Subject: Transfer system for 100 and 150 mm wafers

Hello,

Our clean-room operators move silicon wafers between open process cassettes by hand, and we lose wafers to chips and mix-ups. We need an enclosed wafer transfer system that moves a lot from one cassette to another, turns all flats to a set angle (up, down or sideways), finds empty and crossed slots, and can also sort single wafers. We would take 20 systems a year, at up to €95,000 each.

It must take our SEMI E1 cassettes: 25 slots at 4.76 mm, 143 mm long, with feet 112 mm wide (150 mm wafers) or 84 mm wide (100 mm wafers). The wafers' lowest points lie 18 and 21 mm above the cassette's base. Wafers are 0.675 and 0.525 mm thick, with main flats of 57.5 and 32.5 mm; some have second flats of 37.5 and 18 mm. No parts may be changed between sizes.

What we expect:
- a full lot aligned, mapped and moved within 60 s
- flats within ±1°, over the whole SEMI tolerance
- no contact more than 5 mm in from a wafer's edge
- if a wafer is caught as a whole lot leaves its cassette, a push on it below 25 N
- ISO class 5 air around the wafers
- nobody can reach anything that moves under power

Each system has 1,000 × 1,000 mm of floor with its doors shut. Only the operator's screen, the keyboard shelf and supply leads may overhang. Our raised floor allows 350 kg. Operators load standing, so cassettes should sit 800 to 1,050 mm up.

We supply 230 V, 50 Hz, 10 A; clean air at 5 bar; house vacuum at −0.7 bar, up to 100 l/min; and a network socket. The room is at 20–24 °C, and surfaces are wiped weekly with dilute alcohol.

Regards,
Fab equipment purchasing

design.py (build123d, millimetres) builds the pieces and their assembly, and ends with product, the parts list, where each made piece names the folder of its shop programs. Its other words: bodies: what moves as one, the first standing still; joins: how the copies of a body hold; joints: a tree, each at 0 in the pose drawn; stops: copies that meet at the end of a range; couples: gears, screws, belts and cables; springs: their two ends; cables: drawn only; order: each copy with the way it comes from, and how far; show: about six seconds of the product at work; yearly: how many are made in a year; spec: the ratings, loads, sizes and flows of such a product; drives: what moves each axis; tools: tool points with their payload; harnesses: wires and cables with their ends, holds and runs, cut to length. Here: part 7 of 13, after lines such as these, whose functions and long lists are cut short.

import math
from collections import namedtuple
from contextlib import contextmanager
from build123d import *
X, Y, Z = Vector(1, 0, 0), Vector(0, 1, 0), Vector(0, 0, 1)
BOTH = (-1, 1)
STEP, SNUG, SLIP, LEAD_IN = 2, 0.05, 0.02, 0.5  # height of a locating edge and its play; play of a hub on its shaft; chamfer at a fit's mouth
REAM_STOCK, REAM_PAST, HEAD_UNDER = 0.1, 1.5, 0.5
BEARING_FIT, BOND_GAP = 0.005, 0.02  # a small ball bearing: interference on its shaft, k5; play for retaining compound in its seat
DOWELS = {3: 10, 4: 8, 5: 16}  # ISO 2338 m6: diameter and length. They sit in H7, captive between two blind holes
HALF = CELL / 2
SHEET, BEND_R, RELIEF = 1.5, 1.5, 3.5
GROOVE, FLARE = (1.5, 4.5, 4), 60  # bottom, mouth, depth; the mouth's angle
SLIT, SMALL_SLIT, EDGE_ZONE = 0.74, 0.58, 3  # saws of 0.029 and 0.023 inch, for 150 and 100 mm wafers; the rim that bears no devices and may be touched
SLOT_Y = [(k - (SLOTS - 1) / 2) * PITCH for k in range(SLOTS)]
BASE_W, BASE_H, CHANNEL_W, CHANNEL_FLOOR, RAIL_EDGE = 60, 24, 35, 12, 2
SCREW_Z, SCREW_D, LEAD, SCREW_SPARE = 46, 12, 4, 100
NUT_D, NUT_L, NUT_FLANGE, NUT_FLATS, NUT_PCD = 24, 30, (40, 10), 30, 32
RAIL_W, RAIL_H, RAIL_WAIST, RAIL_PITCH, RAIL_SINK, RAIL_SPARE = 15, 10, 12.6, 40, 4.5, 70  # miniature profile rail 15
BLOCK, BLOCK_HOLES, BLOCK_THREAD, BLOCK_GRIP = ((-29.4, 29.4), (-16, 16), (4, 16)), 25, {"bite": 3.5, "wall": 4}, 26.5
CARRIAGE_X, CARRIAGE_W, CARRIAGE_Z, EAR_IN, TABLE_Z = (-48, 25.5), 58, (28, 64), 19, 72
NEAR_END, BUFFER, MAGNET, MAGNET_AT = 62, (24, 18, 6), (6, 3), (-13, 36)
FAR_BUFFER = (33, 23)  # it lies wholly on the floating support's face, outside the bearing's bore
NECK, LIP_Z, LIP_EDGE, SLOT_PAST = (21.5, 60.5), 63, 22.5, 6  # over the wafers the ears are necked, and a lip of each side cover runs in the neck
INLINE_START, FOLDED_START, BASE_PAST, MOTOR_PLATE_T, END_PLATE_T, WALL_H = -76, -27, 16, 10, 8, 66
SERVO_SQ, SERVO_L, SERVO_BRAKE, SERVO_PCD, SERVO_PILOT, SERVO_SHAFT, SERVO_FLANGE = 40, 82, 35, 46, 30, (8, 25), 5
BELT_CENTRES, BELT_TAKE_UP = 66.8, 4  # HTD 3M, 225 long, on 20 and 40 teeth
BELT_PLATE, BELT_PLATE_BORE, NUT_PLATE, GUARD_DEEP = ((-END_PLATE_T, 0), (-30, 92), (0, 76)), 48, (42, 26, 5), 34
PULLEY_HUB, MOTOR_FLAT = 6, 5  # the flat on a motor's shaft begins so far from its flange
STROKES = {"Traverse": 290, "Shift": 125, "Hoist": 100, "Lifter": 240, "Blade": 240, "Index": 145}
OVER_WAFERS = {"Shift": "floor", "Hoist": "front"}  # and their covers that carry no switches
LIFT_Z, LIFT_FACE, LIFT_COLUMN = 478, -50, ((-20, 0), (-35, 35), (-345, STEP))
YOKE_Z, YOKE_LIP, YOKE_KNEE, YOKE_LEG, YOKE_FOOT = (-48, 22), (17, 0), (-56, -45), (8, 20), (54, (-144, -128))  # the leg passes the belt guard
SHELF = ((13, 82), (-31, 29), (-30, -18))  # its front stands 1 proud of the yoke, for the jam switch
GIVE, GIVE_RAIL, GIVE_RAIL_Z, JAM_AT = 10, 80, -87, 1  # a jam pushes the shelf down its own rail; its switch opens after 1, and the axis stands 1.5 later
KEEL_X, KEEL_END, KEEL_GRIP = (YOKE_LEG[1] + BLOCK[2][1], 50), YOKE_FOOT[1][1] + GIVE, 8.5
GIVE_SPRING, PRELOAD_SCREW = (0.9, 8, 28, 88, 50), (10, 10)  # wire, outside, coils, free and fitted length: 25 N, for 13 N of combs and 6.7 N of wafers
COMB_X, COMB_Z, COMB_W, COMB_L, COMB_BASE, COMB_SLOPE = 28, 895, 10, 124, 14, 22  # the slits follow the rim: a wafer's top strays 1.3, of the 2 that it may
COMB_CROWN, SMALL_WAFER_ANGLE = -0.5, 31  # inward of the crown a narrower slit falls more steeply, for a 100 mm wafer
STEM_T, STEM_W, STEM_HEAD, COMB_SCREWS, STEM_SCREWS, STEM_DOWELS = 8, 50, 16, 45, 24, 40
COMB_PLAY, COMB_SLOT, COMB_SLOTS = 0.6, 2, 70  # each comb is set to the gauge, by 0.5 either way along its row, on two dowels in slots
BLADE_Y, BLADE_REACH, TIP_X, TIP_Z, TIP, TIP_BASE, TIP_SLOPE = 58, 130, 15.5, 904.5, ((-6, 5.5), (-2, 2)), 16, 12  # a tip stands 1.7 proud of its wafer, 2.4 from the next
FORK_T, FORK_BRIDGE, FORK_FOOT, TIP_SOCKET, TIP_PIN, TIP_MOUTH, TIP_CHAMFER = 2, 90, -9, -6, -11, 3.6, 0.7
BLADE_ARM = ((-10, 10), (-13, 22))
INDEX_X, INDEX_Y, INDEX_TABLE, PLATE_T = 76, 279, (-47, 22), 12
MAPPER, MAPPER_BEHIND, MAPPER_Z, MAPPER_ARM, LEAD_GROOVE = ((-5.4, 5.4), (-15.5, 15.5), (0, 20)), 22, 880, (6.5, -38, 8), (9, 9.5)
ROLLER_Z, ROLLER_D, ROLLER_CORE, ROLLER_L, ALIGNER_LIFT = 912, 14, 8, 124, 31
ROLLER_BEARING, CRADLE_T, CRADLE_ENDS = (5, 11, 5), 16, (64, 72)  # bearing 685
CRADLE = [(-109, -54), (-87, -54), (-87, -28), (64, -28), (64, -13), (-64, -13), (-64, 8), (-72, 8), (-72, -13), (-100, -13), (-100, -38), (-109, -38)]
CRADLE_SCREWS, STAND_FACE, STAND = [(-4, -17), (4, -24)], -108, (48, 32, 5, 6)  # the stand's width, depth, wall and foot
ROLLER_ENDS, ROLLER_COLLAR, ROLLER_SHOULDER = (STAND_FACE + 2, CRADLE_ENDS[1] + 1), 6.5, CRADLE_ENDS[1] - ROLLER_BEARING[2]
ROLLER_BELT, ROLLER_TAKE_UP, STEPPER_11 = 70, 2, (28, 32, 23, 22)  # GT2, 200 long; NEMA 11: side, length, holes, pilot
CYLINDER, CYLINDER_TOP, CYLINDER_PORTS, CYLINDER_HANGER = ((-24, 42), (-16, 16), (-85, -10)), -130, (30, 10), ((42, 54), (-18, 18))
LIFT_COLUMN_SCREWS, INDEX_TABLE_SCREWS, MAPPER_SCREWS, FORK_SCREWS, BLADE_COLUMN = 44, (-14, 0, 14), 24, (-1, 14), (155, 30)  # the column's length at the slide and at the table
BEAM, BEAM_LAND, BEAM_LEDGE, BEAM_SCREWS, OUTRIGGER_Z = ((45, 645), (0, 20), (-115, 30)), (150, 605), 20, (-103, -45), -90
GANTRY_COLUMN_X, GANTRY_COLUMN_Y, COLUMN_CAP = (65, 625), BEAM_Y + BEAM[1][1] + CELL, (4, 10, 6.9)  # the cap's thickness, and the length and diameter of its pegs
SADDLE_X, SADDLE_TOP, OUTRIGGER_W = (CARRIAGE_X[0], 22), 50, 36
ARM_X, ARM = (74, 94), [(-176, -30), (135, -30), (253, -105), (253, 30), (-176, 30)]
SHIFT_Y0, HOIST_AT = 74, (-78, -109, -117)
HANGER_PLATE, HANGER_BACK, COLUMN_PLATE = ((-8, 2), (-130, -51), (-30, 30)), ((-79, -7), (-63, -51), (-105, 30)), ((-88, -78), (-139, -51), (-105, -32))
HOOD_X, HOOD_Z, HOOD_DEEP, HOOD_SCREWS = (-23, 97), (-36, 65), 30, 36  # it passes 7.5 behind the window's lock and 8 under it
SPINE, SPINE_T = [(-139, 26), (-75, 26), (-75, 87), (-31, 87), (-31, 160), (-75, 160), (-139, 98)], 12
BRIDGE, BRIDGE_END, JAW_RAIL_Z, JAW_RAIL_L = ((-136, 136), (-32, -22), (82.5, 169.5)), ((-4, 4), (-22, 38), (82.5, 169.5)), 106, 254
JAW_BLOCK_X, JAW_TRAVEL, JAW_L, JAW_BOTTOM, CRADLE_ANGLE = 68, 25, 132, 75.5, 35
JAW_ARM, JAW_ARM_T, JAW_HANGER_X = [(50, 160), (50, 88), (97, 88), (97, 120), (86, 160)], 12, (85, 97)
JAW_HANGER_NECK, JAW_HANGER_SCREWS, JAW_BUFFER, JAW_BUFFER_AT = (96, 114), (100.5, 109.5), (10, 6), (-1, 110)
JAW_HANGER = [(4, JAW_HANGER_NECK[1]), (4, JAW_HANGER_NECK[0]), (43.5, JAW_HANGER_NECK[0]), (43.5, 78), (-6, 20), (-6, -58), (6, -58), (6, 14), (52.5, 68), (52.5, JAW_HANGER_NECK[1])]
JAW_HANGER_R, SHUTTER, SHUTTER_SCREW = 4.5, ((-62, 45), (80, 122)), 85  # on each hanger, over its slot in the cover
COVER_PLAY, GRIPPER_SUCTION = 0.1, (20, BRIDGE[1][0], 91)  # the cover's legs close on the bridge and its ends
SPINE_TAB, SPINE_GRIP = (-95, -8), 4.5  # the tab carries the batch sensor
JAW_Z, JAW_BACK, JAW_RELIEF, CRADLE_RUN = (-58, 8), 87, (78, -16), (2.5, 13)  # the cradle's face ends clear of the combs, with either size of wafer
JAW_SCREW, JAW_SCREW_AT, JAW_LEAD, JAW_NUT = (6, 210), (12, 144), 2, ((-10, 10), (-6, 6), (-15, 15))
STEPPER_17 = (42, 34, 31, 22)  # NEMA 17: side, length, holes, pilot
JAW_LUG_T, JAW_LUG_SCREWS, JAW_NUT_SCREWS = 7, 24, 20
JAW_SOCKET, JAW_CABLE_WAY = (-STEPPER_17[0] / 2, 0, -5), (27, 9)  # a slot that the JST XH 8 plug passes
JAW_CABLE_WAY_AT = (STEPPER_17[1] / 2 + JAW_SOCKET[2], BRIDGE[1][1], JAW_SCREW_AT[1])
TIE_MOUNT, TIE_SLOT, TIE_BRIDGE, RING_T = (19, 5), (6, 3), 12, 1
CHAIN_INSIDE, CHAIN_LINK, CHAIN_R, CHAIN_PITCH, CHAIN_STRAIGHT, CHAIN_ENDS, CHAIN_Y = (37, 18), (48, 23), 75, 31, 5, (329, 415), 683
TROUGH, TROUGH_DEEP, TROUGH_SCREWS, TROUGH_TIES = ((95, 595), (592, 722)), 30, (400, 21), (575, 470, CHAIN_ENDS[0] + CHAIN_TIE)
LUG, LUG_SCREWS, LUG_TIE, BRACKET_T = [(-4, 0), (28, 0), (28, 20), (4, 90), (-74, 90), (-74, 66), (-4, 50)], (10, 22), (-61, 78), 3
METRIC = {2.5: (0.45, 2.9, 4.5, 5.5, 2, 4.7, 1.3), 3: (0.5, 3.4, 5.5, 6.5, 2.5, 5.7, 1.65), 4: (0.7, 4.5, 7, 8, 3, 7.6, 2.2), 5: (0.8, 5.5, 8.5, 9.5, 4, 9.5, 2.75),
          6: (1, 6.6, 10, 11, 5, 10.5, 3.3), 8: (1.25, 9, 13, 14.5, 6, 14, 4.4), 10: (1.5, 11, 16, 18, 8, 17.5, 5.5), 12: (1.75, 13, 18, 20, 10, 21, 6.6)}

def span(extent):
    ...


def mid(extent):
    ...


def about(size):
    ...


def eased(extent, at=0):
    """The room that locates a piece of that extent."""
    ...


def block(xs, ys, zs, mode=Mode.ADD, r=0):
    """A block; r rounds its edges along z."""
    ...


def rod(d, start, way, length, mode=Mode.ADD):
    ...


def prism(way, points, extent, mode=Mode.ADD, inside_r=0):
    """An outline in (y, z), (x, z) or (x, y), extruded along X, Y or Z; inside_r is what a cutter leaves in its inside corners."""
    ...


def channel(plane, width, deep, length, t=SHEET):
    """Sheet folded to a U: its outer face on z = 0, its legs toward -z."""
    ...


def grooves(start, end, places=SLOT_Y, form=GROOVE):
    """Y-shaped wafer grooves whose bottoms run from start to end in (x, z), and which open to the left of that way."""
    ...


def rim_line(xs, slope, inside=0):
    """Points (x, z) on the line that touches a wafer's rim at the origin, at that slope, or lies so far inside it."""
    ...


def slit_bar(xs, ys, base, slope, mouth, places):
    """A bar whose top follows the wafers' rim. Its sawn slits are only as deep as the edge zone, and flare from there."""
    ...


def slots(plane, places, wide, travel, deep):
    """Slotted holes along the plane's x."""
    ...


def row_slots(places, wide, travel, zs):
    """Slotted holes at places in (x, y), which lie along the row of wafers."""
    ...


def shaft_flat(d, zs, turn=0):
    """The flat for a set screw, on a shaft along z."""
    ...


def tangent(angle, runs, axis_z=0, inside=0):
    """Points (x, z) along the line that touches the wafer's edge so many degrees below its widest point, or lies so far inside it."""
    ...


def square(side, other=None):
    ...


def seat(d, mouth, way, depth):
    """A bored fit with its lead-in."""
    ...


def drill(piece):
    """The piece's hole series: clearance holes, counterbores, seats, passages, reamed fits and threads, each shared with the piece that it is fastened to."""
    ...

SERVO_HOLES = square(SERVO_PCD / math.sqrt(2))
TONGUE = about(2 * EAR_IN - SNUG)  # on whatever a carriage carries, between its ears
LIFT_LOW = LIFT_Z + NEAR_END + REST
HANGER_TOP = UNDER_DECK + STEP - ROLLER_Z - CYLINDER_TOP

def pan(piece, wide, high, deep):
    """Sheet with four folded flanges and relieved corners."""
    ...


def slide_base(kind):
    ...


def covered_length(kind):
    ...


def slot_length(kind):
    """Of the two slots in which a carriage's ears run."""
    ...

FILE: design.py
def side_cover(kind, which="side"):
    inward, (start, end), outer = -1 if which == "side" else 1, slot_length(kind), BEND_R + SHEET
    reach = BASE_W / 2 + SHEET - LIP_EDGE
    with BuildPart() as p:
        block(covered_length(kind), about(SHEET), (STEP + 0.5, WALL_H))
        if kind in OVER_WAFERS:  # the lip, between two reliefs
            block((start, end), about(SHEET), (LIP_Z - outer, WALL_H), Mode.SUBTRACT)
            for x in (start, end - SHEET):
                block((x, x + SHEET), about(SHEET), (LIP_Z - outer - SHEET, WALL_H), Mode.SUBTRACT)
            with BuildSketch(Plane.YZ.offset(start + SHEET)):
                with Locations((inward * (reach - SHEET / 2), LIP_Z - reach)):
                    RectangleRounded(2 * reach, 2 * reach, outer)
                    RectangleRounded(2 * (reach - SHEET), 2 * (reach - SHEET), BEND_R, mode=Mode.SUBTRACT)
                with Locations((inward * (reach - SHEET) / 2, LIP_Z - outer / 2)):
                    Rectangle(reach, outer, mode=Mode.INTERSECT)
            extrude(amount=end - start - 2 * SHEET)
        drill(f"{kind} {which} cover")
    return p.part


def top_cover(kind):
    start, end = covered_length(kind)
    with BuildPart() as p:
        block((start, end), about(2 * EAR_IN - 2), (0, SHEET))
        for xs in ((start, slot_length(kind)[0]), (slot_length(kind)[1], end)):
            block(xs, about(BASE_W), (0, SHEET))
        drill(f"{kind} top cover")
    return p.part


def make_traverse_base():
    return slide_base("Traverse")


def make_shift_base():
    return slide_base("Shift")


def make_hoist_base():
    return slide_base("Hoist")


def make_lifter_base():
    return slide_base("Lifter")


def make_blade_base():
    return slide_base("Blade")


def make_index_base():
    return slide_base("Index")


def make_traverse_side_cover():
    return side_cover("Traverse")


def make_shift_side_cover():
    return side_cover("Shift")


def make_shift_floor_cover():
    return side_cover("Shift", "floor")


def make_hoist_side_cover():
    return side_cover("Hoist")


def make_hoist_front_cover():
    return side_cover("Hoist", "front")


def make_traverse_top_cover():
    return top_cover("Traverse")


def make_shift_top_cover():
    return top_cover("Shift")


def make_hoist_top_cover():
    return top_cover("Hoist")


def carriage_body(piece, necked=False):
    with BuildPart() as p:
        block(CARRIAGE_X, about(CARRIAGE_W), (CARRIAGE_Z[0], TABLE_Z))
        block(CARRIAGE_X, (BLOCK[1][1], CARRIAGE_W / 2), (CARRIAGE_Z[0] - STEP, CARRIAGE_Z[0]))  # the guide block's reference edge
        block(CARRIAGE_X, about(2 * EAR_IN), (CARRIAGE_Z[1], TABLE_Z), Mode.SUBTRACT)
        seat(NUT_D + 2 * SNUG, (CARRIAGE_X[0], 0, SCREW_Z), X, NUT_L + 0.5)
        for s in BOTH if necked else ():
            block(CARRIAGE_X, sorted((s * NECK[0], s * CARRIAGE_W / 2)), (NECK[1], CARRIAGE_Z[1]), Mode.SUBTRACT)
        drill(piece)
    return p.part


def make_slide_carriage():
    return carriage_body("Slide carriage")


def make_necked_carriage():
    return carriage_body("Necked carriage", necked=True)


def channel_key():
    """It enters the base's channel, and sets the plate in line with the screw."""
    block((0, STEP), about(CHANNEL_W - 2 * SNUG), (CHANNEL_FLOOR + RAIL_EDGE, BASE_H - 4))


def make_motor_plate():
    with BuildPart() as p:
        block((-MOTOR_PLATE_T, 0), about(BASE_W), (0, WALL_H))
        channel_key()
        seat(SERVO_PILOT + SNUG, (-MOTOR_PLATE_T, 0, SCREW_Z), X, MOTOR_PLATE_T)
        drill("Motor plate")
    return p.part


def make_belt_plate():
    with BuildPart() as p:
        block(*BELT_PLATE)
        channel_key()
        rod(BELT_PLATE_BORE, (0, 0, SCREW_Z), -X, END_PLATE_T, Mode.SUBTRACT)
        motor = Plane((0, BELT_CENTRES, SCREW_Z), Y, X)
        slots(motor, [(0, 0)], SERVO_PILOT + 0.5, BELT_TAKE_UP, END_PLATE_T)
        slots(motor, SERVO_HOLES, METRIC[4][1], BELT_TAKE_UP, END_PLATE_T)
        drill("Belt plate")
    return p.part


def make_motor_nut_plate():
    side, bore, thick = NUT_PLATE
    with BuildPart() as p:
        block(about(side), about(side), (0, thick), r=3)
        Hole(bore / 2)
        drill("Motor nut plate")
    return p.part


def make_belt_guard():
    return pan("Belt guard", span(BELT_PLATE[1]) + 2 * SHEET, span(BELT_PLATE[2]) + 2 * SHEET + 1, GUARD_DEEP)


def make_end_plate():
    with BuildPart() as p:
        block((0, END_PLATE_T), about(BASE_W), (0, WALL_H))
        drill("End plate")
    return p.part


def make_end_buffer():
    with BuildPart() as p:
        rod(BUFFER[0], (0, 0, 0), Z, BUFFER[2])
        Hole(BUFFER[1] / 2)
    return p.part


def make_far_buffer():
    with BuildPart() as p:
        rod(FAR_BUFFER[0], (0, 0, 0), Z, BUFFER[2])
        Hole(FAR_BUFFER[1] / 2)
    return p.part


# ======== Lifters, blade and aligner

def make_lift_column():
    with BuildPart() as p:
        block((LIFT_COLUMN[0][0], STEP), *LIFT_COLUMN[1:])
        block((0, STEP), eased(about(BASE_W)), LIFT_COLUMN[2], Mode.SUBTRACT)  # the slide's seat
        drill("Lift column")
    return p.part


def make_lifter_yoke():
    (back, face), (toe, (sole, instep)), (lip, over), under = YOKE_LEG, YOKE_FOOT, YOKE_LIP, SHELF[2][1]
    with BuildPart() as p:
        block((0, PLATE_T), about(BASE_W), (YOKE_KNEE[0], YOKE_Z[1]))
        block((-STEP, 0), TONGUE, (YOKE_KNEE[0], YOKE_Z[1]))
        block((0, lip), about(BASE_W), (under, over))
        block(YOKE_LEG, about(BASE_W), (sole, YOKE_KNEE[1]))
        block((face, face + RAIL_EDGE), (RAIL_W / 2, BASE_W / 2), (sole, YOKE_KNEE[1]))  # the rail's reference edge, which ends clear of the foot
        block((face, toe), about(BASE_W), (instep, instep + GIVE), Mode.SUBTRACT)
        block((back, toe), about(BASE_W), (sole, instep))
        drill("Lifter yoke")
    return p.part


def make_comb_shelf():
    with BuildPart() as p:
        block(*SHELF)
        block((KEEL_X[0] - STEP, KEEL_X[1]), SHELF[1], (KEEL_END, SHELF[2][0]))
        block((0, KEEL_X[0]), (SHELF[1][0], BLOCK[1][1]), (KEEL_END, SHELF[2][0]), Mode.SUBTRACT)  # the guide block's seat and reference edge
        block((0, KEEL_X[0]), SHELF[1], (YOKE_KNEE[0], SHELF[2][0]), Mode.SUBTRACT)
        drill("Comb shelf")
    return p.part


def make_overload_spring():
    wire, outer, _, _, fitted = GIVE_SPRING
    with BuildPart() as p:
        rod(outer, (0, 0, 0), Z, fitted)
        Hole(outer / 2 - wire)
    return p.part


def make_comb_stem():
    with BuildPart() as p:
        foot, neck = LIFT_LOW + SHELF[2][1] - COMB_Z, -COMB_BASE - STEM_HEAD
        half = [(STEM_W / 2, foot), (STEM_W / 2, neck), (COMB_L / 2, neck), (COMB_L / 2, -COMB_BASE)]
        prism(X, half + [(-y, z) for y, z in half[::-1]], about(STEM_T), inside_r=8)
        drill("Comb stem")
    return p.part


CROWN_Z = COMB_CROWN * math.tan(math.radians(COMB_SLOPE))
SMALL_FLOOR = [(COMB_CROWN + x, CROWN_Z + z) for x, z in rim_line(about(COMB_W), SMALL_WAFER_ANGLE)]
COMB_DOWELS = [(0, y) for y in about(COMB_SLOTS)]


def make_comb():
    with BuildPart() as p:
        slit_bar(about(COMB_W), about(COMB_L), COMB_BASE, COMB_SLOPE, GROOVE[1], SLOT_Y)
        with BuildSketch(*[Plane.XZ.offset(y) for y in SLOT_Y]):
            Polygon(*SMALL_FLOOR, (SMALL_FLOOR[0][0], SMALL_FLOOR[1][1]), align=None)
        extrude(amount=SMALL_SLIT / 2, both=True, mode=Mode.SUBTRACT)
        row_slots(COMB_DOWELS, 3 + SNUG, COMB_SLOT, (-COMB_BASE, DOWELS[3] / 2 + HEAD_UNDER - COMB_BASE))
        drill("Comb")
    return p.part


def make_index_table():
    with BuildPart() as p:
        block(INDEX_TABLE, about(BASE_W), (0, PLATE_T))
        block(INDEX_TABLE, TONGUE, (-STEP, 0))
        drill("Index table")
    return p.part


def make_blade_column():
    with BuildPart() as p:
        (long, short), left, right = BLADE_COLUMN, -BASE_W / 2, INDEX_X + BASE_W / 2
        prism(Y, [(left, 0), (left, -long), (-left + 5, -long), (right, -short), (right, 0)], (-STEP, PLATE_T))
        block(about(BASE_W), (-STEP, 0), (-long, 0), Mode.SUBTRACT)  # the seats of the slide and of the table
        block((left, right), (-STEP, 0), (-PLATE_T, 0), Mode.SUBTRACT)
        drill("Blade column")
    return p.part


def make_blade_arm():
    with BuildPart() as p:
        end, side = -FORK_T / 2 - BLADE_REACH, BLADE_ARM[0][1]
        half = [(BASE_W / 2, 0), (BASE_W / 2, -PLATE_T), (side, -PLATE_T), (side, end)]
        prism(Z, half + [(-x, y) for x, y in half[::-1]], BLADE_ARM[1], inside_r=8.5)
        block(about(BASE_W), (-PLATE_T, 0), YOKE_Z)
        block(TONGUE, (0, STEP), YOKE_Z)
        block(BLADE_ARM[0], (end, end + FORK_T), (FORK_FOOT, YOKE_Z[1]), Mode.SUBTRACT)  # the fork stands on this ledge
        drill("Blade arm")
    return p.part


def make_blade_fork():
    with BuildPart() as p:
        foot, outer, inner = LIFT_LOW + FORK_FOOT - TIP_Z, TIP_X + TIP[0][1], TIP_X + TIP[0][0]
        half = [(outer, foot), (outer, TIP_SOCKET), (inner, TIP_SOCKET), (inner, foot + FORK_BRIDGE)]
        prism(Y, half + [(-x, z) for x, z in half[::-1]], about(FORK_T), inside_r=4)
        drill("Blade fork")
    return p.part


def make_blade_tip():
    with BuildPart() as p:
        slit_bar(*TIP, TIP_BASE, TIP_SLOPE, TIP_MOUTH, [0])
        chamfer(p.edges().filter_by(Axis.X).group_by(Axis.Z)[0], TIP_CHAMFER)  # lead-ins for the way down between the neighbours
        block(TIP[0], about(FORK_T + 2 * SNUG), (-TIP_BASE, TIP_SOCKET), Mode.SUBTRACT)
        drill("Blade tip")
    return p.part


MAPPER_Y, MAPPER_SEAT = MAPPER_BEHIND - BLADE_REACH - TABLE_Z, MAPPER_Z - (LIFT_Z + STROKES["Blade"] + SCREW_SPARE + BASE_PAST)
MAPPER_GROOVE = ((MAPPER_ARM[0] - LEAD_GROOVE[1], MAPPER_ARM[0]), [MAPPER_Y + y for y in about(LEAD_GROOVE[0])], (0, MAPPER_SEAT))  # the mapper's lead is laid in from the side


def make_mapper_bracket():
    with BuildPart() as p:
        front, rear = (MAPPER_Y + y for y in MAPPER[1])
        side, left, thick = MAPPER_ARM
        prism(Z, [(-side, front), (side, front), (side, 0), (left, 0), (left, -CHANNEL_FLOOR), (-side, -CHANNEL_FLOOR)], (0, thick), inside_r=8.5)
        block((-side, side), (front, rear), (0, MAPPER_SEAT))
        block(*MAPPER_GROOVE, Mode.SUBTRACT)
        drill("Mapper bracket")
    return p.part


def make_cylinder_hanger():
    with BuildPart() as p:
        block(*CYLINDER_HANGER, (CYLINDER[2][0], HANGER_TOP))
        drill("Cylinder hanger")
    return p.part


def make_aligner_stand():
    wide, deep, wall, foot = STAND
    with BuildPart() as p:
        face, top = deep / 2, CRADLE[-1][1] - CYLINDER_TOP
        prism(X, [(-face, 0), (face, 0), (face, top), (face - wall, top), (face - wall, foot), (-face, foot)], about(wide), inside_r=8.5)
        block(about(CRADLE_T + 2 * SNUG), (face + CRADLE[0][0] - STAND_FACE, face), (0, top), Mode.SUBTRACT)  # the cradle's seat
        motor = Plane((0, face, -ROLLER_BELT - CYLINDER_TOP), Z, Y)
        slots(motor, [(0, 0)], STEPPER_11[3] + 0.2, ROLLER_TAKE_UP, wall)
        slots(motor, square(STEPPER_11[2]), 3, ROLLER_TAKE_UP, wall)
        drill("Aligner stand")
    return p.part


def bearing_seat(y, way):
    seat(ROLLER_BEARING[1] + BOND_GAP, (0, y, 0), way, ROLLER_BEARING[2])


def make_roller_cradle():
    with BuildPart() as p:
        prism(X, CRADLE, about(CRADLE_T), inside_r=3.5)
        bearing_seat(-CRADLE_ENDS[1], Y)
        drill("Roller cradle")
    return p.part


def make_cradle_end():
    with BuildPart() as p:
        block(about(CRADLE_T), CRADLE_ENDS, (CRADLE[3][1], CRADLE[6][1]))
        bearing_seat(CRADLE_ENDS[1], -Y)
        drill("Cradle end")
    return p.part


def make_roller_shaft():
    bore = ROLLER_BEARING[0]
    with BuildPart() as p:
        rod(bore - SLIP, (0, 0, ROLLER_ENDS[0]), Z, span(ROLLER_ENDS))
        for d, reach in ((bore + BEARING_FIT, ROLLER_ENDS[1]), (ROLLER_COLLAR, ROLLER_SHOULDER), (ROLLER_CORE, ROLLER_L / 2)):
            rod(d, (0, 0, -reach), Z, 2 * reach)
        ends = p.edges().filter_by(GeomType.CIRCLE).sort_by(Axis.Z)
        chamfer([ends[0], ends[-1]], LEAD_IN)
        shaft_flat(bore, (ROLLER_ENDS[0], ROLLER_ENDS[0] + PULLEY_HUB + 2))
    return p.part


def make_roller_sleeve():
    with BuildPart() as p:
        rod(ROLLER_D, (0, 0, -ROLLER_L / 2), Z, ROLLER_L)
        Hole(ROLLER_CORE / 2 + 0.025)
    return p.part


# ======== Gantry and gripper

def make_gantry_beam():
    with BuildPart() as p:
        block(*BEAM)
        block(BEAM_LAND, (-STEP, 0), (OUTRIGGER_Z + RAIL_W / 2, -BASE_W / 2))  # its edges set the slide and the second rail parallel
        for x in GANTRY_COLUMN_X:  # it rests on the columns' ends
            block((x - HALF, x + HALF), (BEAM[1][1], BEAM[1][1] + STEP), (BEAM_LEDGE, BEAM[2][1]))
        drill("Gantry beam")
    return p.part


def make_outrigger_block():
    with BuildPart() as p:
        block(SADDLE_X, about(OUTRIGGER_W), (BLOCK[2][1] - TABLE_Z, 0))
        drill("Outrigger block")
    return p.part


def make_saddle():
    with BuildPart() as p:
        block(SADDLE_X, (OUTRIGGER_Z - OUTRIGGER_W / 2, SADDLE_TOP), (0, PLATE_T), r=3)
        block(SADDLE_X, TONGUE, (-STEP, 0))
        drill("Saddle")
    return p.part


def make_gantry_arm():
    with BuildPart() as p:
        prism(X, ARM, ARM_X, inside_r=20)
        drill("Gantry arm")
    return p.part


def make_hanger_plate():
    with BuildPart() as p:
        block(*HANGER_PLATE)
        block((HANGER_PLATE[0][1], HANGER_PLATE[0][1] + STEP), HANGER_PLATE[1], TONGUE)
        block(*HANGER_BACK, Mode.SUBTRACT)  # a rebate for the back
        drill("Hanger plate")
    return p.part


def make_hanger_back():
    with BuildPart() as p:
        block(*HANGER_BACK)
        drill("Hanger back")
    return p.part


def make_column_plate():
    with BuildPart() as p:
        block(*COLUMN_PLATE)
        block(*HANGER_BACK, Mode.SUBTRACT)  # a rebate for the back
        block((HOIST_AT[0], HOIST_AT[0] + STEP), (HOIST_AT[1] + BASE_W / 2, HANGER_BACK[1][0]), COLUMN_PLATE[2])  # the slide's reference edge
        drill("Column plate")
    return p.part


def make_arm_hood():
    with BuildPart() as p:
        channel(Plane.XZ, span(HOOD_X), HOOD_DEEP, span(HOOD_Z))
        drill("Arm hood")
    return p.part


def make_gripper_spine():
    with BuildPart() as p:
        prism(X, [SPINE[0], (SPINE_TAB[0], SPINE[0][1]), SPINE_TAB, (SPINE[1][0], SPINE_TAB[1]), *SPINE[2:]], about(SPINE_T), inside_r=6.5)
        block((-SPINE_T / 2 - STEP, 0), [HOIST_AT[1] + y for y in TONGUE], (SPINE[0][1], SPINE[-1][1]))
        drill("Gripper spine")
    return p.part


def make_gripper_bridge():
    with BuildPart() as p:
        block(*BRIDGE)
        block(about(JAW_RAIL_L), (BRIDGE[1][1], BRIDGE[1][1] + STEP), (JAW_RAIL_Z + RAIL_W / 2, JAW_RAIL_Z + RAIL_W / 2 + 4))  # the rail's reference edge
        block(eased(about(SPINE_T)), (BRIDGE[1][0], SPINE[3][0]), BRIDGE[2], Mode.SUBTRACT)
        slots(Plane(JAW_CABLE_WAY_AT, x_dir=Z, z_dir=Y), [(0, 0)], JAW_CABLE_WAY[1], JAW_CABLE_WAY[0] - JAW_CABLE_WAY[1], span(BRIDGE[1]))
        drill("Gripper bridge")
    return p.part


def make_bridge_end():
    with BuildPart() as p:
        block(*BRIDGE_END)
        fillet(p.edges().filter_by(Axis.X).group_by(Axis.Y)[-1], BEND_R + LEAD_IN)  # inside the cover's bends
        drill("Bridge end")
    return p.part


def make_gripper_cover():
    with BuildPart() as p:
        high, deep = span(BRIDGE[2]) + 2 * (SHEET + COVER_PLAY), BRIDGE_END[1][1] + SHEET - BRIDGE[1][0]
        channel(Plane.XZ, high, deep, span(BRIDGE[0]) + 4)  # the lower leg is the bulkhead over the wafers, and runs on under the bridge
        way = [mid(JAW_HANGER_NECK) - mid(BRIDGE[2]) + z for z in about(span(JAW_HANGER_NECK) + 3)]
        for s in BOTH:
            block(way, [s * mid(JAW_HANGER_X) + x for x in about(span(JAW_HANGER_X) + 2 * JAW_TRAVEL + 4)], (-SHEET, 0), Mode.SUBTRACT, r=1.5)
        drill("Gripper cover")
    return p.part


def jaw_arm(piece, hand):
    with BuildPart() as p:
        prism(Y, [(hand * x, z) for x, z in JAW_ARM], (-JAW_ARM_T / 2 - STEP, JAW_ARM_T / 2), inside_r=6.5)
        block(BRIDGE[0], (-JAW_ARM_T, -JAW_ARM_T / 2), (JAW_Z[0], JAW_RAIL_Z + BLOCK[1][1]), Mode.SUBTRACT)  # what is left rests on the guide block's edge
        block(sorted((hand * JAW_HANGER_X[0], hand * BRIDGE[0][1])), (JAW_HANGER[0][0], JAW_ARM_T), BRIDGE[2], Mode.SUBTRACT)  # a rebate for the hanger
        drill(piece)
    return p.part


def make_left_jaw_arm():
    return jaw_arm("Left jaw arm", -1)


def make_right_jaw_arm():
    return jaw_arm("Right jaw arm", 1)


def make_jaw_hanger():
    with BuildPart() as p:
        prism(X, JAW_HANGER, about(span(JAW_HANGER_X)), inside_r=JAW_HANGER_R)
        drill("Jaw hanger")
    return p.part


def make_jaw_shutter():
    with BuildPart() as p:
        block(*SHUTTER, about(BRACKET_T), r=3)
        block(about(span(JAW_HANGER_X) + 2 * COVER_PLAY), (JAW_HANGER_NECK[0] - JAW_HANGER_R, JAW_HANGER_NECK[1] + 2 * COVER_PLAY), about(BRACKET_T), Mode.SUBTRACT)
        drill("Jaw shutter")
    return p.part


def make_jaw_buffer():
    with BuildPart() as p:
        rod(JAW_BUFFER[0], (0, 0, 0), Z, JAW_BUFFER[1])
    return p.part


CRADLE_GROOVE, GUIDE_GROOVE = tangent(CRADLE_ANGLE, (CRADLE_RUN[0] - 6, CRADLE_RUN[1] + 3)), [(JAW_BOTTOM, JAW_RELIEF[1]), (JAW_BOTTOM, JAW_Z[1])]


def make_jaw():
    """The upright grooves guide the wafers at their widest; the slanted ones below carry them."""
    guide, (low, top), (relief, under) = JAW_BOTTOM - GROOVE[2], JAW_Z, JAW_RELIEF
    lip, shoulder = tangent(CRADLE_ANGLE, CRADLE_RUN, inside=GROOVE[2])
    with BuildPart() as p:
        prism(Y, [(guide, top), (guide, under), (relief, under), (relief, shoulder[1]), shoulder, lip, (lip[0], low), (JAW_BACK, low), (JAW_BACK, top)], about(JAW_L))
        grooves(*CRADLE_GROOVE)
        grooves(*GUIDE_GROOVE)
        block((JAW_HANGER_X[0], JAW_BACK), eased(about(JAW_ARM_T)), JAW_Z, Mode.SUBTRACT)
        drill("Jaw")
    return p.part


def make_jaw_motor_lug():
    with BuildPart() as p:
        block((0, JAW_LUG_T), (BRIDGE[1][1] - JAW_SCREW_AT[0], STEPPER_17[0] / 2), about(STEPPER_17[0]))
        rod(STEPPER_17[3] + 0.1, (0, 0, 0), X, JAW_LUG_T, Mode.SUBTRACT)
        drill("Jaw motor lug")
    return p.part

def tie_slots(places):
    """A pair of slots for each tie, as (place, the bundle's angle)."""
    with BuildSketch(mode=Mode.PRIVATE) as pairs:
        with Locations([Pos(at) * Rot(0, 0, angle) for at, angle in places]):
            with GridLocations(0, TIE_BRIDGE, 1, 2):
                SlotOverall(*TIE_SLOT)
    extrude(pairs.sketch, BRACKET_T, both=True, mode=Mode.SUBTRACT)


def make_chain_trough():
    with BuildPart() as p:
        channel(Plane.YZ, span(TROUGH[1]), TROUGH_DEEP, span(TROUGH[0]))
        tie_slots([((x - mid(TROUGH[0]), mid(TROUGH[1]) - CHAIN_Y), 0) for x in TROUGH_TIES])
        drill("Chain trough")
    return p.part
